Builders of packing lines for cement, feed and flour mills need a palletizing robot arm, complete with its stand and a gripper for sacks. Their customers still stack by hand. The arm must take a whole layer off a conveyor at once, keep it level and lay it on a 1,200 × 1,000 mm pallet. A layer is five filled paper sacks of 25 kg, each about 500 × 350 × 120 mm: three side by side, two lengthwise behind them.

The builder adds his own control cabinet, with 400 V drives, 24 V and the stop circuits. The hall supplies air at 6 bar. Mill fitters look after the machine.

The maker has machining, sheet-metal, welding and assembly shops. It can call on foundries, forges, moulders, laminators, extruders, gear cutters, spring makers and platers, and on the usual trade in drives and bearings.

| Need | Target or limit |
|---|---|
| Volume | 400 a year |
| Load at the tool face, gripper included | 180 kg |
| Reach, swing axis to tool axis | 3,200 mm |
| Speed | swing 105°/s, arm joints 95°/s, tool 300°/s |
| Range | swing ±185°, tool ±350° |
| Sack tops above the floor | 270 to 2,000 mm |
| Conveyors close beside the stand | up to 1,200 mm high |
| Floor space of the stand | 1,600 × 1,600 mm |
| Mass, all in | 2,200 kg, moved by forklift |
| Tool face | ISO 9409-1-160-6-M10 |
| Hall | 5 to 35 °C, dusty, two shifts |
| Power or air fails | arm and sacks stay up |
| Works cost without cabinet | 32,000 euros |

---

## What a layer of sacks asks for

Sacks change place and turn, but never tilt. That takes four driven motions: swing, shoulder, elbow and tool turn. The worst case is the arm stretched level: 350 + 1,250 + 1,350 + 250 = 3,200 mm, with 180 kg, or 1,766 N, at its end.

| Choice | Taken | What loses, and why |
|---|---|---|
| Level tool | two parallelograms | a driven tilt joint must hold 1,766 N × 0.25 m = 441 Nm, more than the tool drive's 410, and adds cost |
| Shoulder | drive with coil springs | the drive alone: the payload asks 1,766 N × 2.6 m = 4.6 kNm, against 4.3 rated; gas springs need recharging |
| Forearm | cast aluminium | carbon laminate is lighter, but its hand work goes against the cost aim; iron weighs 2.6 times as much |
| Grip | suction | tines need gaps in the conveyor and room to draw out beside the stack |
| Swing cables | through the axis | an outside loop must wind through 370° |

The payload counts at 2.6 m, not 2.85, because the wrist moves without tilting.

## How high to stand

The connector box is the lowest thing outside the stand, 35 mm above the base's face. Conveyors of 1,200 mm therefore ask for a pedestal of at least 1,165 mm. With the link arm level and the forearm hanging straight down, the suction skirts are 1,117 mm below the base's face, so sack tops at 270 mm allow at most 1,387. The pedestal is 1,300 high. Its feet span 1,410 mm, inside the 1,600 allowed.

## Two parallelograms that must not fold

The rear rod ties a three-cornered elbow lever to the column, and the front rod ties the wrist to the lever. The cranks are 505 and 512 mm long. A parallelogram loses its hold when it folds flat, so the forearm works from 25° above level to 110° below. That stays 14° and 31° from the front dead centres. Buffers on the lever meet two tails of the forearm just beyond.

A powered run into such a stop sets the rear rod's size. The elbow's 12.25 kNm peak, over the crank's shortest lever of 168 mm, gives 73 kN. The rod bows by 160 mm to clear hood and motor, so it is 128 mm wide in the middle. Stress there is about 110 N/mm², against a yield near 165.

## Four drives

| Axis | Need | Drive, rated / peak | Motor at full speed |
|---|---|---|---|
| Swing | about 3,300 kg m², at speed in 0.8 s at peak | 22 Nm × 178 × 0.8 = 3.1 / 7.8 kNm | 3,115 rpm |
| Shoulder | about 9.35 kNm, less 5.35 from the springs | 22 × 231 × 0.85 = 4.3 / 12.25 | 3,657 |
| Elbow | 230 kg × 9.81 × 1.35 m = 3.0 kNm, plus the forearm | 4.3 / 12.25 | 3,657 |
| Tool | about 30 kg m², at speed in 0.4 s at rated torque | 6 × 81 × 0.85 = 0.41 / 1.02 | 4,050 |

The three large motors are alike and may run at 4,000 rpm; the small one may run at 4,500. Cycloidal reducers bring their own main bearings, so link arm and forearm are carried from one side. The swing motor stands beside the axis and drives a hollow reducer through gears of 27 and 135 teeth.

## Springs at the shoulder

Two nested springs in a swinging can pull with 18 to 32 kN. With the link arm level, 31.9 kN × 0.167 m gives about 5.35 kNm. The can hangs between column and a bolted outrigger, 270 mm beside the shoulder bearing. That loads the bearing with an estimated 14.6 of its 15 kNm.

## Stopping past a full turn

A fixed stop can't allow ±185°. A dog on the column therefore pushes a slider 76 mm along a bar before it meets a rubber buffer. Behind that, a honeycomb ring crushes by 56 mm at 100 kN: 5.6 kJ, about the energy of a loaded swing at full speed.

## Holding paper sacks

Each of five heads has its own ejector, so one torn sack doesn't drop the others. A skirt encloses at least 462 cm². Twice a sack's weight, 490 N, needs 10.6 kPa at most. A full-speed swing at full reach adds 25 kg × 10.8 m/s² = 270 N sideways; at an assumed friction of 0.5 that takes 245 + 540 = 785 N, or 17 kPa. The ejectors reach 75, but how much of it on leaking paper is to be tested. Heads slide 35 mm on two rods to follow uneven sacks.

Windows in the frame, bars milled to a 4 mm web and narrow bell rings keep 8 kg off the arm. At twice their weight, the three front sacks bend the frame beside the union with 1,470 N × 0.145 m. Over 253 mm of 12 mm plate that makes about 35 N/mm², and the outer heads sink by an estimated 2 mm, which their skirts take up.

## Pieces and processes

At 400 sets a year, sand patterns pay for themselves and large dies don't.

| Pieces | Material | Process and what it asks |
|---|---|---|
| Base, turntable, column, link arm | ductile iron, for the column EN-GJS-500-14 | sand cast, 1.5° draft on most walls; milled, seats honed |
| Forearm, lever, rear rod, wrist housing, spring can | aluminium A356, T6 | sand cast; walls mostly 8 to 11 on forearm, can and wrist |
| Pedestal | S235 | cut, sawn and welded; top ground afterwards |
| Pins, wrist shaft, piston rod | 42CrMo4 | turned, ground |
| Swing gears | 16MnCr5 | hobbed, case hardened |
| Balance springs | spring steel | coiled from peeled bar, peened, preset |
| Front rod | 6061-T6 | sawn tube, milled eyes, welded in a length jig |
| Hose tray | DC01 | spun |
| Gripper frame, its bars, guides | 6061-T6 | laser cut; milled; turned |
| Buffers, skirts | NBR, foam | moulded |

Turntable and column are parted so that a mill reaches the swing motor's seat. Motors, reducers, bearings, seals, valves, ejectors and the rotary union are bought.

## Cables and air

Loose cables twist over 600 mm in the swing axis, about 310° a metre each way; the two air hoses beside them twist over their whole length. The lines for the arm end at couplers on the column, so the arm's harness can be changed alone. It runs in conduit round the column's foot and up the link arm. A rotary union with slip ring gives the tool its ±350°.

## Assembly and service

Pedestal and base come first, then the column with its swing drive, the shoulder drive and the link arm. Forearm, lever and elbow drive go on as one unit. Wrist, rods and counterbalance follow, then the arm's harness and the gripper. Four gauge cartridges, each facing a V notch, zero the axes. Fork pockets on column and outrigger take the forklift. To change the wrist motor, the gripper must come off.

## Check

The model that follows doesn't yet have the air receiver asked for below. That and all tests must be settled before it is released.

| Target | Verdict |
|---|---|
| 400 a year | the processes suit it; whether the shops' hours suffice for eight sets a week must be worked out |
| 180 kg | not shown yet: by estimate the shoulder's drive carries 4.0 of its 4.3 kNm and its bearing 14.6 of 15; both loads must be worked out from weighed parts, then tested. Five full sacks just fit by calculation: 125 + 47 for the gripper + 7 for the union = 179 kg. With solid bars 30 mm wide, fewer windows and wider bell rings it would be 187. With so little in hand, the gripper is to be weighed, and lightened if it and the union pass 55 kg |
| Reach | met, 3,200 mm |
| Speeds | met by gearing; motors stay below their limits |
| Ranges | met, ±185° and ±350° |
| Sack tops | met; skirts reach down to 183 mm and, with the link arm upright and the forearm 25° up, to about 3,350 |
| Conveyors | met, 1,335 mm clear, except where the cabinet's cables come down. That side stays open: the buyer must say whether it is free of conveyors, or the cables must be led down inside the stand |
| Floor space | met, 1,410 mm |
| Mass | met: budget 1,710 kg, but the pieces add up to about 1,880; to be weighed, and the lift by the fork pockets to be tested |
| Tool face | met: screw holes, 100 mm pilot bore, pin hole and a rim of 200 mm. Inside the wrist the flange has room for 184 only, on which tools that centre on the outside don't fit, so the rim stands 8 mm high below the wrist |
| Hall | to be tested; the lever's bearing seat stays tight to about 42 °C, and the elbow motor warms it. How far, in a hall of 35 °C, must be worked out, and the seat bored tighter if need be. So must the life of reducers, bearings and springs in two shifts |
| Failure | brakes hold 45 Nm × 231 = 10.4 kNm at shoulder and elbow: met for the arm. Met for the sacks when only the power fails: the air valves are open without current, so the ejectors go on sucking. Missed for the sacks when the air fails: non-return valves hold the vacuum, but paper leaks, how fast is to be tested. An air receiver with a non-return valve must feed the ejectors until the layer is set down or propped; they draw about 1,350 l/min, which with that time and the lowest pressure that still holds the sacks, to be tested, gives its size |
| Works cost | not costed yet, which must be done before release; served by rods instead of a fifth drive, the cast forearm, coil springs and like motors |

Weak spots:
- The shoulder bearing has 3% in hand. It alone carries the arm, so the load must be worked out again from weighed parts and spring tolerances; above 15 kNm, the swing's peak torque, which is part of that load, must be cut, and the swing then takes longer than 0.8 s to reach its speed.
- The root of the column's strut for the rear rod sees an estimated 235 N/mm² at 73 kN, close to the yield of softer ductile irons. With the rod's own margin it asks for 235 × 1.5 = 353. The column is therefore cast in EN-GJS-500-14, which yields at 390 in the strut's 46 mm, though it is harder to mill.
- Shoulder and elbow stops bear a loaded run at half speed only; the cabinet's safety-rated limits must brake first.
- The two rear heads are 780 mm apart. The two lengthwise sacks must therefore stand over 100 mm apart for the skirts to lie on them, and are gripped at least 40 mm off the middle.
- First castings of can and wrist housing need X-raying for voids.

design.py (build123d, millimetres) builds the pieces and their assembly, and ends with product, the parts list, where each made piece names the folder of its shop programs. Its other words: bodies: what moves as one, the first standing still; joins: how the copies of a body hold; joints: a tree, each at 0 in the pose drawn; stops: copies that meet at the end of a range; loops: pins that close a linkage; couples: gears, screws, belts and cables; followers: pushed along until they touch; springs: their two ends; order: each copy with the way it comes from, and how far; show: about six seconds of the product at work; stands: false if it is held, hung or bolted down; mounted: what a wall, door or bench holds; pushed: stays until it is moved on; yearly: how many are made in a year; spec: the ratings, loads, sizes and flows of such a product; drives: what moves each axis; tools: tool points with their payload; unit: two parts of one bought reducer or screw; harnesses: wires and cables with their ends, holds and runs, cut to length. Part 1 of 6:

FILE: design.py
"""Four-axis palletizing robot, 180 kg at 3200 mm, on its pedestal, with a five-head vacuum gripper for sacks."""
import math
from bisect import bisect
from functools import cache
from itertools import accumulate
from typing import NamedTuple

from build123d import *


class Holes(NamedTuple):
    """Like holes: their mouths, the way in, diameter and depth. Kinds: drill, sink, ream and thread go through; tap, dowel and flat are blind; bore is a seat with a lead-in."""
    at: list
    along: tuple
    d: float
    depth: float
    kind: str = "drill"
    fine: float = 0

    @property
    def pitch(self):
        return self.fine or PITCH[self.d]


class Reducer(NamedTuple):
    """A cycloidal reducer. Heights count from its output face toward the motor."""
    hub: float
    race: float
    case: float
    flange: float
    bore: float
    case_from: float
    flange_from: float
    flange_to: float
    length: float
    bearing: float
    bearings_at: tuple
    case_screw: int
    case_circle: tuple
    out_screw: int
    out_circle: tuple
    face_ring: float


class Motor(NamedTuple):
    """A servomotor. Heights count from its flange face toward the resolver. The key: width, height, length, and how far it stands proud."""
    side: float
    corner: float
    pilot: float
    circle: float
    screw: int
    flange: float
    body: float
    length: float
    shaft: float
    shaft_length: float
    key: tuple
    end_screw: int
    rotor: float
    stator: float
    socket: tuple
    socket_d: float
    gear_hub: float
    gear_end: float


def polar(r, angle, centre=(0, 0)):
    return (centre[0] + r * math.cos(math.radians(angle)), centre[1] + r * math.sin(math.radians(angle)))


def bolt_circle(d, count, phase=0, z=0, centre=(0, 0)):
    return [(*polar(d / 2, phase + 360 * k / count, centre), z) for k in range(count)]


def level(points, z):
    return [(x, y, z) for x, y in points]


def upright(points):
    """Points given with Z up, in the frame of a piece that is drawn from the side (Y up)."""
    return [(x, z, -y) for x, y, z in points]


def tangent(r, angle, side):
    """A frame on a circle with its X along it, counter-clockwise if side is 1."""
    return Rot(0, 0, angle) * Pos(r, 0) * Rot(0, 0, 90 * side)


def gauge_holes(seat, well):
    """The well and the thread of a zeroing cartridge."""
    return Holes([(*seat[:2], seat[2] + well)], DOWN, GAUGE_WELL, well, "flat"), Holes([seat], DOWN, 10, GAUGE_THREAD, "thread", 1)


UP, DOWN, PLUS_X, MINUS_X, PLUS_Y, MINUS_Y = (0, 0, 1), (0, 0, -1), (1, 0, 0), (-1, 0, 0), (0, 1, 0), (0, -1, 0)
ON = (Align.CENTER, Align.CENTER, Align.MIN)
PITCH = {3: 0.5, 4: 0.7, 5: 0.8, 6: 1, 8: 1.25, 10: 1.5, 12: 1.75, 16: 2, 20: 2.5, 24: 3}
CLEAR = {5: 5.5, 6: 6.6, 8: 9, 10: 11, 12: 13.5, 16: 17.5}  # ISO 273 clearance holes
SOCKET_HEAD = {3: (5.5, 2.5), 4: (7, 3), 5: (8.5, 4), 6: (10, 5), 8: (13, 6), 10: (16, 8), 12: (18, 10), 16: (24, 14)}  # ISO 4762: head, key
HEXAGON = {6: (10, 5.2), 8: (13, 6.8), 20: (30, 18), 24: (36, 15)}  # across flats, height of the nut or head
DRAFT, LEAD_IN, EDGE = 1.5, 1, 0.5
SLIP, SPIGOT, TIGHT, RUNNING, SNUG = 0.04, 0.2, 0.06, 0.08, 0.01  # off or onto the shaft: pilots, large pilots, ground press fits, plain bearings, k5 bearing seats
TAP_RUN_OUT = 3  # pitches of core hole under a blind thread
CAST_STOCK, TOOLING_D = 3, 6.8  # on the castings' machined faces; the holes by which they are screwed to their fixtures
# A zeroing cartridge is screwed through a wall of one link. The gauge goes on its outer end; its pointed feeler rides through a 90 degree V notch that lies across the other link's way
GAUGE_THREAD, GAUGE_REACH, GAUGE_WELL, GAUGE_BOSS_R, NOTCH_DEPTH, NOTCH_L = 9, 15, 28, 20, 2, 42  # reach: from its seat to the notched face

# Axes
PEDESTAL_H, PEDESTAL_TURN = 1300, 10
SHOULDER = (-350, 750)
LINK_L, FOREARM_L = 1250, 1350
FLANGE_OUT, FLANGE_DOWN = 250, 250
REAR_CRANK, FRONT_CRANK = (430, 265), (-400, 320)
A1, A2, A3, GRIPPER_TURN = 55, -53, 113, 44
A1_LIMIT, A2_LIMITS, A3_LIMITS, A4_LIMIT = 185, (-129, 0), (-19, 161), 350
FOREARM_LIMITS = (155, 290)  # from 25 degrees above the level to 110 below
LINK_ANGLE = 180 + A2
FOREARM_ANGLE = LINK_ANGLE + A3

# Drives, in the sizes of the RV-320C, RV-500N (elbow), RV-700N and RV-40E reducers
WAIST_GEAR = Reducer(300, 345, 370, 440, 132, 14, 45, 95, 130, 24, (30, 80), 12, (410, 16, 11.25), 16, (250, 12, 15), 200)
ARM_GEAR = Reducer(230, 262, 284, 325, 38, 20, 45, 80, 130, 22, (36, 82), 12, (304, 16, 11.25), 16, (180, 12, 15), 140)
SHOULDER_GEAR = ARM_GEAR._replace(hub=290, race=330, case=353, flange=395, bearing=24, bearings_at=(32, 76), case_circle=(374, 24, 7.5))
HAND_GEAR = Reducer(120, 144, 160, 190, 24, 8, 22, 46, 66, 12, (22, 44), 8, (175, 8, 22.5), 12, (66, 8, 0), 40)
MAIN_MOTOR = Motor(190, 250, 180, 215, 12, 18, 235, 268, 32, 58, (10, 8, 40, 3), 8, 104, 172, (115, 30, 195), 26, 50, 100)
HAND_MOTOR = Motor(116, 148, 110, 130, 8, 12, 160, 185, 22, 50, (6, 6, 32, 2.5), 6, 62, 102, (35, 18, 193), 22, 35, 76)
MOTOR_CAP, MOTOR_CAP_SHARE = (22, 2), 0.4  # two caps on the end cover: diameter and height, and their pitch as a share of the motor's side
WAIST_RATIO, ARM_RATIO, HAND_RATIO = 35.6, 231, 81
MODULE, PINION_TEETH, WHEEL_TEETH, BACKLASH = 2, 27, 135, 0.12
WAIST_MOTOR_AT = (0, -MODULE * (PINION_TEETH + WHEEL_TEETH) / 2)
CORD, GROOVE_W, GROOVE_DEPTH = 3, 4, 2.4  # O-rings
ARM_CASE_RING, LIP_SEAL_W, BONDED_SEAL_T, PILOT_H, SHAFT_SHOULDER = 238, 10, 1, 4, 6
KEYWAY_TO = 19.3  # DIN 6885
PINION_FACE, PINION_L, WHEEL_FACE, WHEEL_Z, WHEEL_BORE, WHEEL_CIRCLE = 34, 54, 28, 152, 110, (140, 6, 0)
PINION_PROFILE = [(16, 0), (MODULE * (PINION_TEETH / 2 + 1), 0), (MODULE * (PINION_TEETH / 2 + 1), PINION_FACE), (24, PINION_FACE), (24, PINION_L), (16, PINION_L)]
WHEEL_PROFILE = [(WHEEL_BORE / 2, 0), (MODULE * (WHEEL_TEETH / 2 + 1), 0), (MODULE * (WHEEL_TEETH / 2 + 1), WHEEL_FACE), (115, WHEEL_FACE), (111, 16), (WHEEL_BORE / 2, 16)]
WHEEL_SCREWS = Holes(bolt_circle(*WHEEL_CIRCLE, 16), DOWN, CLEAR[8], 16)
CENTRE_BEARING, CENTRE_BEARINGS_AT = (110, 140, 16), (68, 84)  # 61822
CENTRE_GEAR_PROFILE = [(50, 68), (55, 68), (55, 100), (59, 100), (59, 102), (69, 102), (69, 134), (80, 134), (80, WHEEL_Z), ((WHEEL_BORE - SLIP) / 2, WHEEL_Z), ((WHEEL_BORE - SLIP) / 2, WHEEL_Z + 12), (50, WHEEL_Z + 12)]
CENTRE_GEAR_THREADS = Holes(bolt_circle(*WHEEL_CIRCLE, WHEEL_Z), DOWN, 8, 17, "thread")
MOTOR_PLATE_T = 30
MOTOR_PLATE_PROFILE = [(36, -5), (116 - SLIP / 2, -5), (116 - SLIP / 2, 0), (141, 0), (141, MOTOR_PLATE_T), (90, MOTOR_PLATE_T), (90, 25), (31, 25), (31, 3), (36, 3)]
MOTOR_PLATE_CIRCLE = (260, 8, 22.5)
ARM_CASE_THREADS = Holes(bolt_circle(*MOTOR_PLATE_CIRCLE, ARM_GEAR.length), DOWN, 8, 17, "tap")
MOTOR_PLATE_SEATS = Holes(bolt_circle(*MOTOR_PLATE_CIRCLE, MOTOR_PLATE_T), DOWN, 15, 9, "flat")
MOTOR_PLATE_PLUGS = Holes(bolt_circle(212, 2, 90, MOTOR_PLATE_T), DOWN, 12, 35, "thread", 1.5)
MOTOR_PLATE_HOLES = [MOTOR_PLATE_SEATS, Holes(MOTOR_PLATE_SEATS.at, DOWN, CLEAR[8], MOTOR_PLATE_T), Holes(bolt_circle(MAIN_MOTOR.circle, 4, 45, MOTOR_PLATE_T), DOWN, 12, 25, "tap")]

# Pedestal
FOOT_T, FOOT_OUTLINE = 20, [(350, -215), (420, -285), (615, -285), (705, -195), (705, 195), (615, 285), (420, 285), (350, 215)]
FOOT_ANCHORS = Holes(level([(640, -140), (640, 140), (500, -225), (500, 225)], FOOT_T), DOWN, 22, FOOT_T)
TOP_T, TOP_R, TOP_FLAT, TOP_HOLE, PLATE_CORNER = 29.5, 522, 160, 560, 20
POST_R, POST_W, POST_D, POST_WALL, POST_CORNER = 500, 200, 120, 6, 12
POST_L = PEDESTAL_H - TOP_T - FOOT_T
RAIL_R, RAIL_W, RAIL_H, RAIL_WALL, RAIL_CORNER = 383, 60, 80, 4, 8
RAIL_HALF = RAIL_R - POST_W / math.sqrt(2)
RAIL_LEVELS = (68, 422, 822, 1222)

# Base: +X is its back
BASE_R, BASE_FLATS, BASE_FLANGE_T, BASE_SOLE_R, BASE_SEAT_Z, BASE_TOP, BASE_BOSS_R, BASE_CEILING = 488, 464, 35, 425, 170, 176, 175, 128
COLLAR_R, COLLAR_Z, CABLE_SLOT = 402, (85, 120), (200, 140)
BASE_CAVE = [(0, -10), (BASE_SOLE_R + 2, -10), (BASE_SOLE_R - 2, 8), (384, 10), (378, 92), (368, 103), (190, BASE_CEILING), (0, BASE_CEILING)]
BASE_RIB, BASE_RIB_T = [(165, 135), (165, 120), (390, 25), (390, 110)], 16
BASE_BOLT_R, BASE_BOLT_PAIR, BASE_SPOT_Z = 452, 124, 33
BASE_BOLTS_AT = [polar(side * BASE_BOLT_PAIR / 2, turn + 90, polar(BASE_BOLT_R, turn)) for turn in (45, 135, 225, 315) for side in (-1, 1)]
# A round pin locates the base, and a sword pin only its turn: the lands stand square to the line between the two, whose pitch may be 0.15 out
BASE_DOWEL_TURNS, BASE_DOWEL, SWORD_LAND = (45, 225), (20, 25, TIGHT), 0.15  # diameter, length of shank and of head, press; the land's width as a share of the diameter
BASE_DOWELS_AT = [polar(BASE_BOLT_R + 4, turn) for turn in BASE_DOWEL_TURNS]
TOP_HOLES = [Holes(level(BASE_BOLTS_AT, TOP_T), DOWN, 24, TOP_T, "thread"), Holes(level(BASE_DOWELS_AT, TOP_T), DOWN, BASE_DOWEL[0], TOP_T, "ream")]
COVER_T, COVER_TOP, COVER_ARC, COVER_SCREW_Z, COVER_SCREW_ANGLES, COVER_TURNS, COVER_HOLE = 2, 316, 169.8, 103, (-78, -26, 26, 78), (95, 265), 7
WAIST_GAUGE, NOTCH_POST_Z, NOTCH_POST_SHANK = (290, 30), (150, 325), (20, 32)
WAIST_GAUGE_AT = polar(*WAIST_GAUGE)
NOTCH_POST_PROFILE = [(r, z + NOTCH_POST_Z[0]) for r, z in [(0, -NOTCH_POST_SHANK[1]), ((NOTCH_POST_SHANK[0] + TIGHT) / 2, -NOTCH_POST_SHANK[1]), ((NOTCH_POST_SHANK[0] + TIGHT) / 2, 0), (15, 0), (15, 150), (10, 160)]]
NOTCH_POST_PROFILE += [(10, NOTCH_POST_Z[1]), (0, NOTCH_POST_Z[1])]
POST_NOTCH = Pos(0, 0, NOTCH_POST_Z[1])
TUBE_D, TUBE_BORE, TUBE_TOP, TUBE_TIGHT, TUBE_RING_Z = 90, 76, 388, 0.1, 160
TUBE_GROOVE = (TUBE_D - 2 * GROOVE_DEPTH, TUBE_RING_Z - GROOVE_W / 2, GROOVE_W)
TUBE_PROFILE = [(TUBE_BORE / 2, BASE_CEILING), ((TUBE_D + TUBE_TIGHT) / 2, BASE_CEILING), ((TUBE_D + TUBE_TIGHT) / 2, BASE_SEAT_Z), (49, BASE_SEAT_Z), (49, BASE_TOP), (TUBE_D / 2, BASE_TOP), (TUBE_D / 2, TUBE_TOP), (TUBE_BORE / 2, TUBE_TOP)]
# Trailing stop: a dog, dowelled to the turntable through the reducer's flange, pushes a slider along a bar onto a rubber buffer
# Behind each buffer a honeycomb ring lies against a lug of the base. It stands the drive's peak (31 kN), and crushes by 56 at 100 kN: the 5.6 kJ of a loaded swing at full speed and reach.
STOP_X, STOP_Z, STOP_PAD_Z, STOP_TRAVEL, STOP_BAR_D, STOP_BAR_L, STOP_PLAY = -294, 200, 146, 76, 40, 480, 0.5
SLIDER_L, SLIDER_OUTLINE = 50, [(0, 0, 50), (60, -44, 6), (60, 44, 6)]
WAIST_BUFFER, CRUSH_RING = (STOP_BAR_D - 0.5, 80, 12), (STOP_BAR_D + STOP_PLAY, 80, 80)  # bore, outside, length
STOP_GAP = SLIDER_L / 2 + STOP_TRAVEL + WAIST_BUFFER[2] + CRUSH_RING[2]
STOP_LUG, STOP_LUG_Z, STOP_SCREW_Y = [(-318, STOP_GAP + 7, 8), (-230, STOP_GAP + 7, 8), (-222, 300, 10), (-266, 262, 10)], (110, 244), 210
SLIDER_HOLE = Holes([(0, 0, SLIDER_L / 2)], DOWN, STOP_BAR_D + STOP_PLAY, SLIDER_L)
STOP_BAR_THREAD = Holes([(0, STOP_BAR_D / 2, STOP_BAR_L / 2 - STOP_SCREW_Y)], MINUS_Y, 8, 24, "tap")
DOG_T, DOG_SCREWS, DOG_DOWEL, DOG_DOWEL_DEPTH, DOG_DOWEL_SEAT = 40, 6, (16, 100), 24, 15.97  # one jig places the dowels' holes in all three parts; they are tight in the turntable
DOG_HOLES = Holes([bolt_circle(*WAIST_GEAR.case_circle, DOG_T)[k - DOG_SCREWS // 2] for k in range(DOG_SCREWS)], DOWN, 13, DOG_T)
DOG_DOWELS_AT = [polar(WAIST_GEAR.case_circle[0] / 2, side * 22.5) for side in (-1, 1)]
DOG_DOWEL_HOLES = Holes(level(DOG_DOWELS_AT, DOG_T), DOWN, DOG_DOWEL[0], DOG_T, "ream")
DOG_EYES = [(x, y, r) for (x, y, _), r in zip(DOG_HOLES.at, (15, 18, 18, 18, 18, 15))]
DOG_OUTLINE = [*DOG_EYES[:2], (*DOG_DOWELS_AT[0], 18), DOG_EYES[2], (229, -33, -8), (262, -17, 8), (262, 17, 8), (229, 33, -8), DOG_EYES[3], (*DOG_DOWELS_AT[1], 18), *DOG_EYES[4:], (0, 0, -188)]
TRUNK_CLAMP, HOSE_CLAMP = (40, 34, 76, 30), (64, 42, 106, 36)  # bore, centre height, screw pitch, width
CLAMP_FOOT, BASE_CLAMP_X, BASE_CLAMP_Z = 10, 402, 45
BOX_X, BOX_L, BOX_W, BOX_H, BOX_T, BOX_RIM, LID_T = 428, 196, 290, 148, 6, 16, 4
BOX_SCREWS_AT, EARTH_AT = [(24, -110), (24, 110)], (24, 80)  # the earth screw bonds the earth bar, the box and the base
BASE_OUTPUT_SEATS = Holes(bolt_circle(*WAIST_GEAR.out_circle, BASE_CEILING), UP, 28, 2, "flat")
BASE_DRAIN_SEAT = Holes([(-59, 0, BASE_CEILING)], UP, 20, 2, "flat")
BASE_BORES = [Holes([(0, 0, BASE_TOP)], DOWN, WAIST_GEAR.hub, BASE_TOP - BASE_SEAT_Z, "bore"), Holes([(0, 0, BASE_SEAT_Z)], DOWN, TUBE_D, BASE_SEAT_Z - BASE_CEILING + 1, "bore")]
BASE_BOLT_SEATS = Holes(level(BASE_BOLTS_AT, BASE_FLANGE_T), DOWN, 50, BASE_FLANGE_T - BASE_SPOT_Z, "flat")
BASE_TOOLING = Holes(level([polar(330, side * angle) for side in (-1, 1) for angle in (42, 112)], 130), DOWN, TOOLING_D, 26)
BASE_HOLES = [
    Holes(level(BASE_BOLTS_AT, BASE_SPOT_Z), DOWN, 25, BASE_SPOT_Z), Holes(level(BASE_DOWELS_AT, BASE_FLANGE_T), DOWN, BASE_DOWEL[0], BASE_FLANGE_T, "ream"),
    Holes(BASE_OUTPUT_SEATS.at, UP, CLEAR[16], BASE_SEAT_Z - BASE_CEILING),
    Holes(BASE_DRAIN_SEAT.at, UP, 12, BASE_SEAT_Z - BASE_CEILING, "thread", 1.5),
    Holes([(BASE_CLAMP_X, side * TRUNK_CLAMP[2] / 2, BASE_CLAMP_Z) for side in (-1, 1)] + [(BOX_X + x, y, BASE_FLANGE_T) for x, y in BOX_SCREWS_AT], DOWN, 8, 17, "tap"),
    Holes([(BOX_X + EARTH_AT[0], EARTH_AT[1], BASE_FLANGE_T)], DOWN, 6, 14, "tap"),
    Holes([(*WAIST_GAUGE_AT, NOTCH_POST_Z[0])], DOWN, NOTCH_POST_SHANK[0], 40, "ream"),
    *[Holes([(STOP_X, side * (STOP_GAP + 82), STOP_Z)], (0, -side, 0), STOP_BAR_D + STOP_PLAY, 82) for side in (-1, 1)], Holes([(STOP_X, STOP_SCREW_Y, STOP_LUG_Z[1])], DOWN, CLEAR[8], 26),
    *[Holes([(*polar(COLLAR_R, turn + a), COVER_SCREW_Z)], (*polar(-1, turn + a), 0), 6, 12, "tap") for turn in COVER_TURNS for a in COVER_SCREW_ANGLES]]

# Connector box: the origin is under the middle of its front wall
# A cord seals the lid, the sockets come with their gaskets, and the screws through floor and wall are set with sealant.
BOX_ENTRY = Holes([(0, 0, BASE_CLAMP_Z + TRUNK_CLAMP[1] - BASE_FLANGE_T)], PLUS_X, 56, BOX_T)
MOTOR_SOCKET_CUT, MOTOR_SOCKET_SCREWS, SOCKET_DEPTH = (112, 36, 4), (130, 32), 16  # size 24 B panel housing
MOTOR_SOCKET_AT, DATA_SOCKET_AT, TOOL_SOCKET_AT, AIR_INLET_AT, ROUND_SOCKET_D = (55, 60), (-85, 118), (20, 118), (85, 118), 20
BOARD, BOARD_AT, BOARD_HOLES, BOARD_BOSS_Z, STANDOFF_H = (140, 84, 1.6), (108, -85), (130, 74), 12, 10
STANDOFF_THREAD = Holes([(0, 0, STANDOFF_H)], DOWN, 3, 6, "tap")
BOX_SEAL_INSET, LID_SCREW_INSET, EARTH_BAR, EARTH_PITCH = 11.5, 4.5, (92, 12, 12), 12
LID_SCREWS_AT = [(x, y) for x in (LID_SCREW_INSET, BOX_L - LID_SCREW_INSET) for y in (-100, 0, 100)] + [(BOX_L / 2 + x, side * (BOX_W / 2 - LID_SCREW_INSET)) for x in (-50, 50) for side in (-1, 1)]
BOARD_HOLES_AT = [(sx * BOARD_HOLES[0] / 2, sy * BOARD_HOLES[1] / 2) for sx in (-1, 1) for sy in (-1, 1)]
LID_THREADS = Holes(level(LID_SCREWS_AT, BOX_H), DOWN, 4, 10, "tap")
BOARD_THREADS = Holes([(BOARD_AT[0] + x, BOARD_AT[1] + y, BOARD_BOSS_Z) for x, y in BOARD_HOLES_AT], DOWN, 3, 6, "tap")
BOX_FLOOR_HOLES = [Holes(level(BOX_SCREWS_AT, BOX_T), DOWN, CLEAR[8], BOX_T), Holes([(*EARTH_AT, BOX_T)], DOWN, CLEAR[6], BOX_T)]
PANEL_THREADS = [Holes([(BOX_L, MOTOR_SOCKET_AT[0] + sy * MOTOR_SOCKET_SCREWS[0] / 2, MOTOR_SOCKET_AT[1] + sz * MOTOR_SOCKET_SCREWS[1] / 2) for sy in (-1, 1) for sz in (-1, 1)], MINUS_X, 4, BOX_T, "thread"),
                 Holes([(BOX_L, *at) for at in (DATA_SOCKET_AT, TOOL_SOCKET_AT, AIR_INLET_AT)], MINUS_X, ROUND_SOCKET_D, BOX_T, "thread", 1.5)]

# End stops of shoulder and elbow: each buffer stands on a cast lug, and a lug of the other link squeezes it along its axis
# The cabinet's safety-rated limits brake both axes before their stops. Buffers and lugs bear the drives' peak torque or a loaded run at half speed; after a harder blow the buffers are renewed.
BUFFER_D, BUFFER_H, BUFFER_FOOT, BUFFER_WASHER, OVERRUN = 80, 50, 8, (10.5, 30, 2.5), 1  # the lugs' draft adds a degree of overrun
BUFFER_PROFILE = [(CLEAR[10] / 2, 0), (BUFFER_D / 2, 0), (BUFFER_D / 2, BUFFER_FOOT), (BUFFER_D / 2 - 2, BUFFER_H), (17, BUFFER_H), (16, BUFFER_FOOT), (CLEAR[10] / 2, BUFFER_FOOT)]
SHOULDER_STOPS, SHOULDER_STOP_Z = [tangent(270, -9, -1), tangent(270, 42, 1)], -48  # on the link arm
FOLD_PAD, FOLD_STOP_Z = Pos(335, 84) * Rot(0, 0, -109), -20  # where the folded forearm meets its buffer
FOLD_STOP = Pos(LINK_L, 0) * Rot(0, 0, A3_LIMITS[1] + OVERRUN) * FOLD_PAD * Pos(-BUFFER_H, 0)
# A lug of the elbow lever, between two tails of the forearm, stops the front parallelogram 12 and 29 degrees short of its dead centres.
# The elbow's peak torque puts 52 kN on a tail, and up to 73 kN on the lever's rear arm, the rear rod and its pins.
LEVER_LUG, LEVER_LUG_AT, LEVER_STOP_Z = (72, 88), (235, 35), 47
LEVER_STOPS = [tangent(*LEVER_LUG_AT, side) * Pos(LEVER_LUG[0] / 2, 0) for side in (-1, 1)]
COLUMN_LUGS = [Pos(*SHOULDER) * Rot(0, 0, 180 + limit + side * OVERRUN) * stop * Pos(BUFFER_H, 0) for limit, stop, side in zip(A2_LIMITS, SHOULDER_STOPS, (-1, 1))]
FOREARM_TAILS = [Rot(0, 0, side * OVERRUN - limit) * stop * Pos(BUFFER_H, 0) for limit, stop, side in zip(FOREARM_LIMITS[::-1], LEVER_STOPS, (-1, 1))]
COLUMN_LUG, COLUMN_LUG_Z = [(10, -32, 10), (26, -32, 10), (62, 120, 10), (10, 95, 10)], (-86, -8)
FOREARM_TAIL, FOREARM_TAIL_Z = [(10, -29, 10), (44, -29, 10), (165, 190, 10), (60, 150, 10), (-57, 71, 16), (-16, 45, -16)], (-6, 58, 88)

# The column and all links are drawn from the side: Y up or across the link, Z along the joint axes toward the motors.
# Outlines are circles (x, y, radius) joined by their tangents; a negative radius is a hollow.
COLUMN_OUTLINE = [(-350, 762, 208), (-270, 475, 60), (330, 475, 60), (340, 630, 38), (250, 1170, -500)]
COLUMN_Z, COLUMN_PARTING, COLUMN_WALL, COLUMN_EDGES = (-88, 295), 148, 15, (18, 28)
HOOD_MOUTH, SEAT_BACK, TUB_X = [(-348, 762, 160), (-180, 645, 45)], 4, (-112, 362)
REAR_PIN = (SHOULDER[0] + REAR_CRANK[0], SHOULDER[1] + REAR_CRANK[1])
HORN_OUTLINE, HORN_Z = [(*REAR_PIN, 50), (-30, 1075, -62), (-280, 920, 24), (-20, 765, -165), (150, 850, 25), (180, 950, -60)], (126, 172)
HORN_ROOT = 8  # the fillet between the horn's strut and the hood
ARCH_OUTLINE, ARCH_Z = [(168, 660, 28), (200, 660, 28), (108, 800, 120), (66, 888, 25), (-20, 750, -135)], (123, 286)
GUSSET, GUSSET_Z = (60, 270, 14, (183, 557)), 225
ARCH_ROOM, ARCH_ROOM_Z = [(184, 625, 24), (130, 808, 76)], (145, 266)
FOOT_R, FOOT_SOLE_R, FOOT_TOP, TRAY_Z, GEAR_ROOF, NECK_WALL = 290, 222, 380, 331, 358, (276, 288)
FOOT_SOLE = BASE_SEAT_Z + WAIST_GEAR.flange_to
NECK_TOP, SEAT_R, SEAT_COLLAR_R, CONDUIT_DOOR = 445, 204, 218, ((160, 290, 25, (372, -90)), (400, 520))
NECK_BOSS, NECK_BOLT_R = (24, 42), 258  # radius and height
NECK_BOLTS_AT, NECK_DOWELS_AT = [[polar(NECK_BOLT_R, side * angle - 90) for side in (-1, 1) for angle in angles] for angles in ((37, 52, 82, 102), (67,))]
COLUMN_SWORD, OUTRIGGER_SWORD = (12, 14, 0.03), (16, 23, 0.03)  # like the base, the column and the outrigger's plate and cheek are each located by a round pin and a sword pin
LEDGE, LEDGE_Z = (370, 200, 304), GEAR_ROOF  # width, from and to
OUTRIGGER_BOLTS_AT = [(x, y) for x in (-205, -55, 95) for y in (238, 280)]
OUTRIGGER_DOWELS_AT = [(x, 259) for x in (-170, 60)]
POCKET, POCKET_AT, POCKET_BOLTS_X = (420, 120, 150, 6), (-85, 545), (-125, 0, 125)  # length, height, width, wall
# The counterbalance lies 270 beside the shoulder's bearing. With the load at full reach and the waist's peak torque it tilts it with 14600 of the 15000 N m allowed.
TRUNNION, CAN_Z, CAN_HALF, TRUNNION_GAP, CHEEK_T = (310, 537), -322, 174, 8, 25
# Its three pins are pressed in, and an M16 screw draws each collar onto a machined face
STUD_D, ACCESS_D, SINK_D, SUNK_HEAD = 50, 40, 36, (33.6, 10)  # the screw inside the column is countersunk, ISO 10642: head and key
TRUNNION_FACE, TRUNNION_SCREW_Z = CAN_Z + CAN_HALF + TRUNNION_GAP, COLUMN_Z[0] + COLUMN_WALL
AXIS_CLAMP_Z, AXIS_CLAMP_H, AXIS_CLAMP_SCREWS = 720, -COLUMN_Z[0] - COLUMN_WALL, (42, 72)  # holds the cables on the waist's axis
# The trunk and the arm's harness are plugged to the two sides of a plate on the column's far wall, and a clamp holds the arm's at the door
COUPLER_PLATE, COUPLER_PLATE_PLACE = (136, 56, 120, 3), Pos(185, 628, -AXIS_CLAMP_H) * Rot(0, 0, 15)  # width, leg, shelf, thickness
COUPLER_PITCH, COUPLER_THREAD, COUPLER_HALF, COUPLER_NUT = 44, (25, 1.5), 26, (30, 4)
COUPLERS_AT = [(column * COUPLER_PITCH, 0, AXIS_CLAMP_H + row * COUPLER_PITCH / 2) for column in (-1, 1, 0) for row in (-1, 1)]  # motors 3 and 4, their resolvers, the tool's bus and air
COUPLER_PLATE_HOLES = [Holes([(side * COUPLER_PITCH, -40, 0) for side in (-1, 1)], UP, CLEAR[8], COUPLER_PLATE[3]), Holes(COUPLERS_AT, MINUS_Y, COUPLER_THREAD[0] + 0.5, COUPLER_PLATE[3])]
DOOR_CLAMP, DOOR_CLAMP_AT = (32, AXIS_CLAMP_H, 0, 36), (314, 485)
TUB_THREADS_AT = [tuple((COUPLER_PLATE_PLACE * Pos(*at)).position)[:2] for at in COUPLER_PLATE_HOLES[0].at] + [polar(x, 180, DOOR_CLAMP_AT) for x in AXIS_CLAMP_SCREWS]
ARM_OUTPUT_Z, PIN_FACE_Z, PIN_SHANK, PIN_DEPTH = -118, 170, 40, 42
ARM_SEAT_Z = ARM_OUTPUT_Z + ARM_GEAR.flange_to
SHOULDER_RECESS, ARM_RECESS = [gear.flange + 7 for gear in (SHOULDER_GEAR, ARM_GEAR)]
TRAY_R, TRAY_T, TRAY_LIP, TRAY_BEND, TRAY_HOLE, TRAY_CIRCLE = 415, 3, 24, 6, 450, (484, 6, 0)
TRAY_HOSE_R, TRAY_CLAMP_ANGLES = 388, (-28, -57, -88, -125, 172)
RIM_CLAMP_SCREWS = (53, 78)
TRAY_HOLES = [Holes(bolt_circle(*TRAY_CIRCLE, 0), DOWN, CLEAR[8], TRAY_T), Holes([(*WAIST_GAUGE_AT, 0)], DOWN, 14, TRAY_T),
              Holes([(*polar(TRAY_HOSE_R - inward, angle), 0) for angle in TRAY_CLAMP_ANGLES for inward in RIM_CLAMP_SCREWS], DOWN, CLEAR[8], TRAY_T)]
COLUMN_SIDE_BORES = [Holes([(*SHOULDER, COLUMN_Z[0])], UP, SHOULDER_RECESS, ARM_SEAT_Z - COLUMN_Z[0], "bore"), Holes([(*SHOULDER, ARM_SEAT_Z)], UP, SHOULDER_GEAR.case, SEAT_BACK - ARM_SEAT_Z + 1, "bore"),
                     Holes([(*TRUNNION, TRUNNION_FACE)], UP, STUD_D, CHEEK_T, "bore")]
TURNTABLE_BORES = [Holes([(0, 0, FOOT_SOLE)], UP, WAIST_GEAR.case, 38, "bore"), Holes([(0, 0, GEAR_ROOF)], UP, 110, 12, "bore"), Holes(level(NECK_BOLTS_AT, TRAY_Z), UP, 26, 17, "flat")]
MOTOR_PILOT, PINION_ROOM = Holes([(*WAIST_MOTOR_AT, FOOT_TOP)], DOWN, MAIN_MOTOR.pilot, 8, "flat"), Holes([(*WAIST_MOTOR_AT, GEAR_ROOF + 8)], DOWN, 66, 61, "flat")
MOTOR_RING_CORD, MOTOR_RING_SEAT, FILL_AT = 2, Holes(MOTOR_PILOT.at, DOWN, 185.4, 1.6, "flat"), (0, 135)
REAR_PIN_SEAT, REAR_PIN_BORE = Holes([(*REAR_PIN, HORN_Z[1])], DOWN, 50, HORN_Z[1] - PIN_FACE_Z, "flat"), Holes([(*REAR_PIN, PIN_FACE_Z)], DOWN, PIN_SHANK, PIN_FACE_Z - HORN_Z[0] + 1, "bore")
# Shoulder and elbow are zeroed with the link arm leaning 30 degrees back and the forearm square to it.
SHOULDER_GAUGE, ELBOW_GAUGE, NOTCH_Z = (234, -31), (222, 56), (-94, -75)  # radius and angle on column and forearm; the link arm's notched faces
GAUGE_SEATS = [(*WAIST_GAUGE_AT, NOTCH_POST_Z[1] + GAUGE_REACH), (*polar(*SHOULDER_GAUGE, SHOULDER), NOTCH_Z[0] + GAUGE_REACH), (*polar(*ELBOW_GAUGE), NOTCH_Z[1] + GAUGE_REACH)]
WAIST_WELL, WAIST_GAUGE_THREAD = gauge_holes(GAUGE_SEATS[0], FOOT_TOP - GAUGE_SEATS[0][2])
SHOULDER_WELL, SHOULDER_GAUGE_THREAD = gauge_holes(GAUGE_SEATS[1], COLUMN_WALL - GAUGE_THREAD)  # this well is cored: the gauge finds the notch's lowest point from any height
ACCESS_HOLE = Holes([(*TRUNNION, COLUMN_Z[1])], DOWN, ACCESS_D, COLUMN_WALL + 1, "flat")
LINK_NOTCHES = [Pos(x, 0, z) * Rot(0, 0, angle + turn) * Pos(r, 0) for x, (r, angle), turn, z in zip((0, LINK_L), (SHOULDER_GAUGE, ELBOW_GAUGE), (-60, 90), NOTCH_Z)]
# Two screws on top of the hood close the threads for a lifting bracket.
HOOD_SCREWS = [Pos(*COLUMN_OUTLINE[0][:2], COLUMN_PARTING) * Rot(0, 0, angle) * Pos(COLUMN_OUTLINE[0][2], 0) * Rot(0, 90 + DRAFT, 0) * Pos(23, 0) for angle in (105, 119)]
HOOD_HOLES = [Holes([tuple(place.position)], tuple(-place.z_axis.direction), 16, COLUMN_WALL + 2, "thread") for place in HOOD_SCREWS]
COLUMN_TOOLING = [Holes([(POCKET_AT[0] + x, POCKET_AT[1], z) for x in POCKET_BOLTS_X], along, TOOLING_D, 26) for z, along in zip(COLUMN_Z, (UP, DOWN))]
TURNTABLE_HOLES = [
    Holes(bolt_circle(*WAIST_GEAR.case_circle, FOOT_SOLE), UP, 12, 28, "tap"), Holes(bolt_circle(*TRAY_CIRCLE, TRAY_Z), UP, 8, 15, "tap"),
    Holes(bolt_circle(MAIN_MOTOR.circle, 4, 45, FOOT_TOP, WAIST_MOTOR_AT), DOWN, 12, 27, "tap"), Holes(level(OUTRIGGER_BOLTS_AT, LEDGE_Z), DOWN, 16, LEDGE_Z - TRAY_Z, "thread"),
    Holes(level(NECK_BOLTS_AT, FOOT_TOP), DOWN, CLEAR[16], FOOT_TOP - TRAY_Z), Holes(level(NECK_DOWELS_AT, FOOT_TOP), DOWN, 12, FOOT_TOP - TRAY_Z, "ream"),
    Holes([(*FILL_AT, FOOT_TOP)], DOWN, 12, FOOT_TOP - GEAR_ROOF, "thread", 1.5), Holes(level(OUTRIGGER_DOWELS_AT, LEDGE_Z), DOWN, 16, LEDGE_Z - TRAY_Z, "ream"), WAIST_GAUGE_THREAD,
    Holes(level(DOG_DOWELS_AT, FOOT_SOLE), UP, DOG_DOWEL_SEAT, DOG_DOWEL_DEPTH + 3, "dowel")]
COLUMN_HOLES = [
    Holes(bolt_circle(*SHOULDER_GEAR.case_circle, ARM_SEAT_Z, SHOULDER), UP, 12, 27, "tap"), Holes(level(TUB_THREADS_AT, COLUMN_Z[0]), UP, 8, COLUMN_WALL, "thread"),
    Holes(upright(level(NECK_BOLTS_AT, FOOT_TOP)), PLUS_Y, 16, 27, "tap"), Holes(upright(level(NECK_DOWELS_AT, FOOT_TOP)), PLUS_Y, 12, 16, "dowel"),
    Holes([(POCKET_AT[0] + x, POCKET_AT[1], COLUMN_Z[1]) for x in POCKET_BOLTS_X], DOWN, 16, 26, "thread"),
    Holes([(-x, AXIS_CLAMP_Z, COLUMN_Z[0]) for x in AXIS_CLAMP_SCREWS], UP, CLEAR[8], COLUMN_WALL), SHOULDER_GAUGE_THREAD,
    Holes([(*TRUNNION, TRUNNION_SCREW_Z)], DOWN, CLEAR[16], TRUNNION_SCREW_Z - TRUNNION_FACE - CHEEK_T, "sink"), *HOOD_HOLES]
# The outrigger's plate is dowelled to the turntable, and its cheek to the plate's milled end.
OUTRIGGER_T, OUTRIGGER_X = 40, (-230, 120)
CHEEK_FACE = CAN_Z - CAN_HALF - TRUNNION_GAP
CHEEK_OUTLINE = [(*TRUNNION, 55), (-210, 545, 32), (-222, 365, 20), (115, 365, 20)]
CHEEK_BORE = Holes([(*TRUNNION, CHEEK_T)], DOWN, STUD_D, CHEEK_T + 0.5, "bore")
CHEEK_THREADS = Holes([(POCKET_AT[0] + x, POCKET_AT[1], 0) for x in POCKET_BOLTS_X], UP, 16, CHEEK_T, "thread")
CHEEK_SCREWS_X, CHEEK_DOWELS_X = [[sum(OUTRIGGER_X) / 2 + side * x for side in (-1, 1) for x in row] for row in ((30, 90, 150), (120,))]
CHEEK_HOLES = [Holes([(x, LEDGE_Z + OUTRIGGER_T / 2, 0) for x in row], UP, d, CHEEK_T, kind) for row, d, kind in ((CHEEK_SCREWS_X, CLEAR[16], "drill"), (CHEEK_DOWELS_X, 16, "ream"))]
OUTRIGGER_HOLES = [Holes(level(OUTRIGGER_BOLTS_AT, OUTRIGGER_T), DOWN, CLEAR[16], OUTRIGGER_T), Holes(level(OUTRIGGER_DOWELS_AT, OUTRIGGER_T), DOWN, 16, OUTRIGGER_T, "ream")]
OUTRIGGER_END_HOLES = [Holes([(x, -CHEEK_FACE, OUTRIGGER_T / 2) for x in row], MINUS_Y, 16, depth, kind) for row, depth, kind in ((CHEEK_SCREWS_X, 33, "tap"), (CHEEK_DOWELS_X, 29, "dowel"))]
POCKET_HOLES = [Holes([(x, 0, POCKET[2]) for x in POCKET_BOLTS_X], DOWN, 25, POCKET[3]), Holes([(x, 0, 0) for x in POCKET_BOLTS_X], UP, CLEAR[16], POCKET[3])]

# Link arm; rows are x, y from and to, z from and to, fullness, parting
LINK_PARTING, LINK_WALL, LINK_FACE_Z, LINK_BACK_Z, LINK_FLOOR_Z, LINK_PAD_R, LINK_MOUTH, LINK_CAVE_R = -195, 12, -110, (-288, -262), -146, 132, 216, 160
LINK_ROWS = [(*row, LINK_PARTING) for row in [
    (-200, -200, 200, -284, -120, 4.5), (10, -200, 204, -284, -120, 4.5), (130, -160, 222, -282, -120, 4), (260, -98, 214, -278, -120, 3.6), (420, -76, 200, -274, -120, 3.2),
    (750, -76, 168, -268, -120, 3.2), (980, -92, 150, -262, -120, 3.6), (1120, -126, 148, -259, -120, 4), (1240, -150, 150, -258, -120, 4.5), (1400, -150, 150, -258, -120, 4.5)]]
LINK_ROOM_ROWS = [(90, -150, 200, -282, -120, 4, LINK_PARTING), *LINK_ROWS[3:7], (1185, -116, 120, -258, -120, 4, LINK_PARTING)]
LINK_VENT_AT, LINK_VENT_D = (747, 14), 38
BALANCER_ARM, BALANCER_LAG, BALANCER_FACE_Z, BALANCER_BOSS_Z, BALANCER_DEPTH = 175, 105, -295, -112, 70
BALANCER_PIN, LINK_BOSS_AT = polar(BALANCER_ARM, -BALANCER_LAG), (963, 100, -80)
LINK_CLAMPS, LINK_CLAMP_Z = [((430, 60), 0), ((985, 20), -35)], -280
HUB_COVER_D, HUB_COVER_T, HUB_COVER_CIRCLE = 256, 2, (238, 4, 45)
LINK_HUBS = [(0, 0), (LINK_L, 0)]
SHOULDER_PAD_R = 160
LINK_BORES = [Holes([(*hub, LINK_FACE_Z)], DOWN, gear.hub, LINK_FACE_Z - ARM_OUTPUT_Z, "bore") for hub, gear in zip(LINK_HUBS, (SHOULDER_GEAR, ARM_GEAR))]
LINK_PIN_BORE = Holes([(*BALANCER_PIN, BALANCER_FACE_Z)], UP, STUD_D, BALANCER_DEPTH + 2, "bore")
BALANCER_SCREW_SEAT = Holes([(*BALANCER_PIN, BALANCER_BOSS_Z)], DOWN, 28, 18, "flat")
LINK_SEATS = Holes([p for hub in LINK_HUBS for p in bolt_circle(*ARM_GEAR.out_circle, LINK_FLOOR_Z, hub)], UP, 28, 2, "flat")
LINK_PLUG_SEATS = Holes(level(LINK_HUBS, LINK_FLOOR_Z), UP, 20, 2, "flat")
LINK_TOOLING = [Holes(level([(345, 0), (345, 120), LINK_BOSS_AT[:2]], z), along, TOOLING_D, 70) for z, along in ((LINK_BOSS_AT[2], DOWN), (LINK_CLAMP_Z, UP))]
LINK_HOLES = [
    Holes(LINK_SEATS.at, UP, CLEAR[16], ARM_OUTPUT_Z - LINK_FLOOR_Z), Holes(LINK_PLUG_SEATS.at, UP, 12, ARM_OUTPUT_Z - LINK_FLOOR_Z, "thread", 1.5),
    Holes(BALANCER_SCREW_SEAT.at, DOWN, CLEAR[16], BALANCER_BOSS_Z - BALANCER_FACE_Z - BALANCER_DEPTH),
    Holes([p for hub, z in zip(LINK_HUBS, LINK_BACK_Z) for p in bolt_circle(*HUB_COVER_CIRCLE, z, hub)], UP, 6, 12, "tap"),
    Holes([(*polar(side * HOSE_CLAMP[2] / 2, turn + 90, at), LINK_CLAMP_Z) for at, turn in LINK_CLAMPS for side in (-1, 1)], UP, 8, 17, "tap")]

# Counterbalance: the origin is between the trunnions, X toward the link arm
CAN_R, CAN_WALL, CAN_BACK, CAN_FRONT, CAN_FLOOR, CAN_NOSE, CAN_BOSS_R, ROD_D, BUSH_D = 152, 9, -230, 408, 388, 414, 45, 40, 44
CAN_RIB_R, CAN_LID_T, CAN_LID_CIRCLE = 15, 8, (312, 4, 45)
CAN_FLUTES = (CAN_BACK + 45, CAN_FLOOR - 70)  # from here to there the ribs are cored out from inside, to the barrel's wall
CAN_PIN = polar(BALANCER_ARM, LINK_ANGLE - BALANCER_LAG, SHOULDER)
CAN_REACH, CAN_ANGLE = math.dist(CAN_PIN, TRUNNION), math.degrees(math.atan2(CAN_PIN[1] - TRUNNION[1], CAN_PIN[0] - TRUNNION[0]))
TRUNNION_BEARING, TRUNNION_BALL = (35, 55, 25, 20), 47  # GE 35: bore, outside, and the widths of its rings
CAN_SEATS = [Holes([(0, 0, side * CAN_HALF)], (0, 0, -side), TRUNNION_BEARING[1] - SLIP, TRUNNION_BEARING[3], "bore") for side in (1, -1)]  # tight in the aluminium
CAN_RELIEFS = [seat._replace(d=TRUNNION_BALL + 1, depth=seat.depth + 5, kind="flat") for seat in CAN_SEATS]
# A turned plate on the can's floor and the spring plate have the same two steps, which centre the springs and their steel seats
SPRING_STEPS, SEAT_T, OUTER_SEAT, INNER_SEAT = [(110, 0), (110, 8), (85, 8), (85, 20)], 3, (221, 278), (171, 218)
CAN_ROOM = [(0, CAN_BACK - 95), (CAN_R - CAN_WALL, CAN_BACK - 90), (CAN_R - CAN_WALL, CAN_FLOOR - 3), (CAN_R - CAN_WALL - 3, CAN_FLOOR), (CAN_BOSS_R, CAN_FLOOR), (CAN_BOSS_R - 3, CAN_FLOOR - 20), (0, CAN_FLOOR - 20)]
# The rod runs in two bushes, one at each end of a long sleeve that is pressed into the nose
ROD_GUIDE_D, ROD_GUIDE_SEAT, ROD_GUIDE_COLLAR, ROD_GUIDE_BORE, ROD_GUIDE_X, BUSH_L, BUSH_SEAT = 58, 60, 68, 42, (110, CAN_NOSE + 4), 40, 42
ROD_BORE = Holes([(CAN_NOSE, 0, 0)], MINUS_X, ROD_GUIDE_SEAT, CAN_NOSE - CAN_ROOM[-1][1] + 1, "bore")
ROD_GUIDE_PROFILE = [(d / 2, x) for d, *span in [(ROD_GUIDE_D, ROD_GUIDE_X[0], CAN_ROOM[-1][1]), (ROD_GUIDE_SEAT + TIGHT, CAN_ROOM[-1][1], CAN_NOSE), (ROD_GUIDE_COLLAR, CAN_NOSE, ROD_GUIDE_X[1]),
                                                 (BUSH_D, ROD_GUIDE_X[1], ROD_GUIDE_X[1] - BUSH_SEAT), (ROD_GUIDE_BORE, ROD_GUIDE_X[1] - BUSH_SEAT, ROD_GUIDE_X[0] + BUSH_SEAT),
                                                 (BUSH_D, ROD_GUIDE_X[0] + BUSH_SEAT, ROD_GUIDE_X[0])] for x in span]
# The floor plate is centred on the sleeve, bears on the floor under the springs, and clears all other cast faces by 2 to 5
FLOOR_PLATE_T, FLOOR_PLATE_BORE = 14, ROD_GUIDE_D + 0.5
FLOOR_PLATE_PROFILE = [(50, 2 - FLOOR_PLATE_T), (98, 2 - FLOOR_PLATE_T), (100, -FLOOR_PLATE_T), (135, -FLOOR_PLATE_T), (139, 4 - FLOOR_PLATE_T), (139, 0), *SPRING_STEPS,
                       (FLOOR_PLATE_BORE / 2, SPRING_STEPS[-1][1]), (FLOOR_PLATE_BORE / 2, 10), (50, 10)]
CAN_VENTS = Holes([(CAN_FRONT, y, 0) for y in (-64, 64)], MINUS_X, TOOLING_D, CAN_FRONT - CAN_FLOOR + 2)
CAN_DRAINS = [Holes([(x, 0, side * CAN_R) for x in (-150, 250)], (0, 0, -side), TOOLING_D, CAN_WALL + 1) for side in (-1, 1)]
CAN_LID_HOLES = Holes(bolt_circle(*CAN_LID_CIRCLE), UP, CLEAR[12], CAN_LID_T)
CAN_THREADS = Holes([(CAN_BACK, y, -x) for x, y, _ in bolt_circle(*CAN_LID_CIRCLE)], PLUS_X, 12, 30, "tap")
EYE_R, EYE_T, EYE_NECK, EYE_GAP, EYE_BORE, EYE_LIP, CAP_CIRCLE = 55, 50, 130, 5, 62, 4, (88, 4, 45)
# Nut and eye are tightened to 100 kN against the rod's shoulders, three times the springs' force; the rod is held by its flats, then by its nut
PISTON_ROD_L, PISTON_ROD_THREAD, PISTON_ROD_STUBS, PISTON_ROD_FLATS, BALANCER_NECK = 600, (30, 1.5), (50, 42), (36, 12, 36), 95  # flats: across, from, to
PISTON_T, PISTON_HUB, PISTON_WEB, PISTON_NUT = 20, 30, 22, (30, 46, 25)
PISTON_X = CAN_REACH - BALANCER_NECK - PISTON_ROD_L - PISTON_HUB

PISTON_ROD_PROFILE = [(0, -PISTON_ROD_STUBS[0]), (15, -PISTON_ROD_STUBS[0]), (15, 0), ((ROD_D - RUNNING) / 2, 0), ((ROD_D - RUNNING) / 2, PISTON_ROD_L), (15, PISTON_ROD_L),
                      (15, PISTON_ROD_L + PISTON_ROD_STUBS[1]), (0, PISTON_ROD_L + PISTON_ROD_STUBS[1])]
SPRING_PLATE_PROFILE = [(36, -PISTON_T), (139, -PISTON_T), (139, 0), *SPRING_STEPS, (55, SPRING_STEPS[-1][1]), (45, PISTON_HUB), (15.25, PISTON_HUB), (15.25, PISTON_HUB - PISTON_WEB), (36, PISTON_HUB - PISTON_WEB)]
# The springs are of opposite hand and pull with 18 to 32 kN. With the curvature factor they bear 400 to 710 N/mm2 over the shoulder's whole range
OUTER_SPRING, INNER_SPRING = (28, 278, 9, 845), (21, 214, 12, 820)  # wire, outside, active coils, free length
SPRING_BAR = "51CrV4 to EN 10089, peeled, quenched and tempered to 1450 MPa"  # both springs are shot peened and preset
OUTER_SPAN, INNER_SPAN = [(PISTON_X + z + SEAT_T, CAN_FLOOR - FLOOR_PLATE_T - z - SEAT_T) for _, z in SPRING_STEPS[::2]]
STUD_R, JOURNAL_R = (STUD_D + TIGHT) / 2, (TRUNNION_BEARING[0] - SNUG) / 2
TRUNNION_PIN_PROFILE = [(0, 2 - CHEEK_T), (STUD_R, 2 - CHEEK_T), (STUD_R, 0), (32, 0), (32, 4), (20, 4), (20, 5), (JOURNAL_R, 5), (JOURNAL_R, 31), (0, 31)]
TRUNNION_PIN_THREAD, TRUNNION_WASHER = Holes([(0, 0, 2 - CHEEK_T)], UP, 16, 26, "tap"), (17, 68, 8)

# Rod pivots: heights count from the boss that carries the pin
PIN_BEARING = (35, EYE_BORE, 36)
PIN_COLLAR, PIN_SEAT = EYE_GAP + EYE_LIP, PIN_BEARING[0] + SNUG
PIN_PROFILE = [(0, -PIN_DEPTH), ((PIN_SHANK + TIGHT) / 2, -PIN_DEPTH), ((PIN_SHANK + TIGHT) / 2, 0), (23, 0), (23, PIN_COLLAR), (PIN_SEAT / 2, PIN_COLLAR), (PIN_SEAT / 2, 41), (15, 41), (15, 55), (0, 55)]
BALANCER_PIN_PROFILE = [(0, -BALANCER_DEPTH), (STUD_R, -BALANCER_DEPTH), (STUD_R, 0), (34, 0), (34, EYE_GAP - 1), (23, EYE_GAP - 1), *PIN_PROFILE[4:]]
BALANCER_PIN_THREAD, SHOULDER_FILLET = Holes([(0, 0, -BALANCER_DEPTH)], UP, 16, 28, "tap"), 0.4
CAP_PROFILE = [(0, 2), (27, 2), (27, -10), ((EYE_BORE - 0.2) / 2, -10), ((EYE_BORE - 0.2) / 2, 0), (EYE_R - 1, 0), (EYE_R - 1, 8), (EYE_R - 4, 11), (0, 11)]
CAP_SEATS = Holes(bolt_circle(*CAP_CIRCLE, 11), DOWN, 11, 6, "flat")
CAP_HOLES = [CAP_SEATS, Holes(CAP_SEATS.at, DOWN, CLEAR[6], 11)]
EYE_THREAD = Holes([(BALANCER_NECK, 0, EYE_LIP + PIN_BEARING[2] / 2)], MINUS_X, PISTON_ROD_THREAD[0], PISTON_ROD_STUBS[1] + 3, "tap", PISTON_ROD_THREAD[1])  # in the bearing's middle plane
BALANCER_EYE_OUTLINE = [(0, 0, EYE_R), (BALANCER_NECK - 6, -26, 6), (BALANCER_NECK - 6, 26, 6)]
EYE_OUTLINE = [(0, 0, EYE_R), (EYE_NECK, -238, -200), (EYE_NECK - 6, -31, 6), (EYE_NECK - 6, 31, 6), (EYE_NECK, 238, -200)]
FRONT_TUBE = (60, 40, 3, 10)  # width, height, wall, corner
REAR_ROD_BOW, REAR_ROD_W, REAR_ROD_END, REAR_ROD_R, REAR_ROD_FLUTE = 160, 128, 76, (1100, 1400), (44, 15)  # widest in the middle, where the bow bends it most; the radii of its back and its belly
REAR_ROD_OUTLINE = [(0, 0, REAR_ROD_END / 2), (LINK_L / 2, REAR_ROD_R[0] - REAR_ROD_BOW - REAR_ROD_W / 2, REAR_ROD_R[0]),
                    (LINK_L, 0, REAR_ROD_END / 2), (LINK_L / 2, REAR_ROD_R[1] - REAR_ROD_BOW + REAR_ROD_W / 2, -REAR_ROD_R[1])]
REAR_ROD_RIMS = [((*hub, z), EYE_R - EYE_T / 2 * math.tan(math.radians(DRAFT))) for hub in LINK_HUBS for z in (0, EYE_T)]  # of the milled faces: middle, radius
REAR_ROD_TOOLING = Holes(level([(100, -50), (LINK_L / 2, -REAR_ROD_BOW), (LINK_L - 100, -50)], EYE_T), DOWN, TOOLING_D, EYE_T)

FOREARM_ROWS = [(*row, 0) for row in [
    (-186, -186, 186, -58, 58, 5), (10, -188, 186, -58, 58, 5), (120, -186, 172, -58, 58, 5), (240, -176, 120, -58, 58, 5), (410, -156, 62, -57, 57, 5), (600, -134, 28, -55, 55, 4.5),
    (800, -110, 22, -52, 52, 4.5), (1080, -72, 34, -48, 48, 4.5), (1270, -60, 50, -46, 46, 4.5), (1345, -60, 60, -46, 46, 4.5), (1410, -60, 60, -46, 46, 4.5)]]
FOREARM_ROOM_ROWS = [(95, -186, 176, -58, 58, 5, 0), *FOREARM_ROWS[3:8], (1280, -60, 50, -46, 46, 4.5, 0)]
FOREARM_WALL, BARREL_R, BARREL_Z, TIP_R, TIP_HALF, TIP_SHOULDER = 8, 182, (-72, 62), 56, 50, 19
TAPER_BEARING, CUP_SEAT = (40, 68, 19), 67.95  # 32008, its cups tight in the aluminium
TAPER_CUP, TAPER_CONE = [(28.5, 0), (34, 0), (34, 14.5), (32, 14.5)], [(20, 0), (28.46, 0), (31.96, 14.5), (27, 16), (27, 19), (20, 19)]
RAIL_PADS_AT, BOOM_X, BOOM_Z, BOOM_SCREWS_Y = [(225, -120), (410, -100)], 1115, -86, (-42, 6)
RAIL_RIM_AT = [polar(174, -angle) for angle in (75, 120)]
GROMMET_D, GAUGE_EAR_Z = 40, 4
ELBOW_WELL, ELBOW_GAUGE_THREAD = gauge_holes(GAUGE_SEATS[2], BARREL_Z[1] - GAUGE_SEATS[2][2])
# Every swing of the waist bends the forearm sideways, so a cast bead stands on both sides of the far wall round its two core vents and its cable outlet
FOREARM_VENTS_AT, FOREARM_OUTLET_AT = [(560, -52, -62), (900, -34, -57)], (1235, -8, -52)  # on the beads' outer faces
BEAD_R, BEAD_T, BEAD_WIDEST, BEAD_SLOPE = 41, 20, 13, 35  # it is widest inside the wall, this far from its outer face
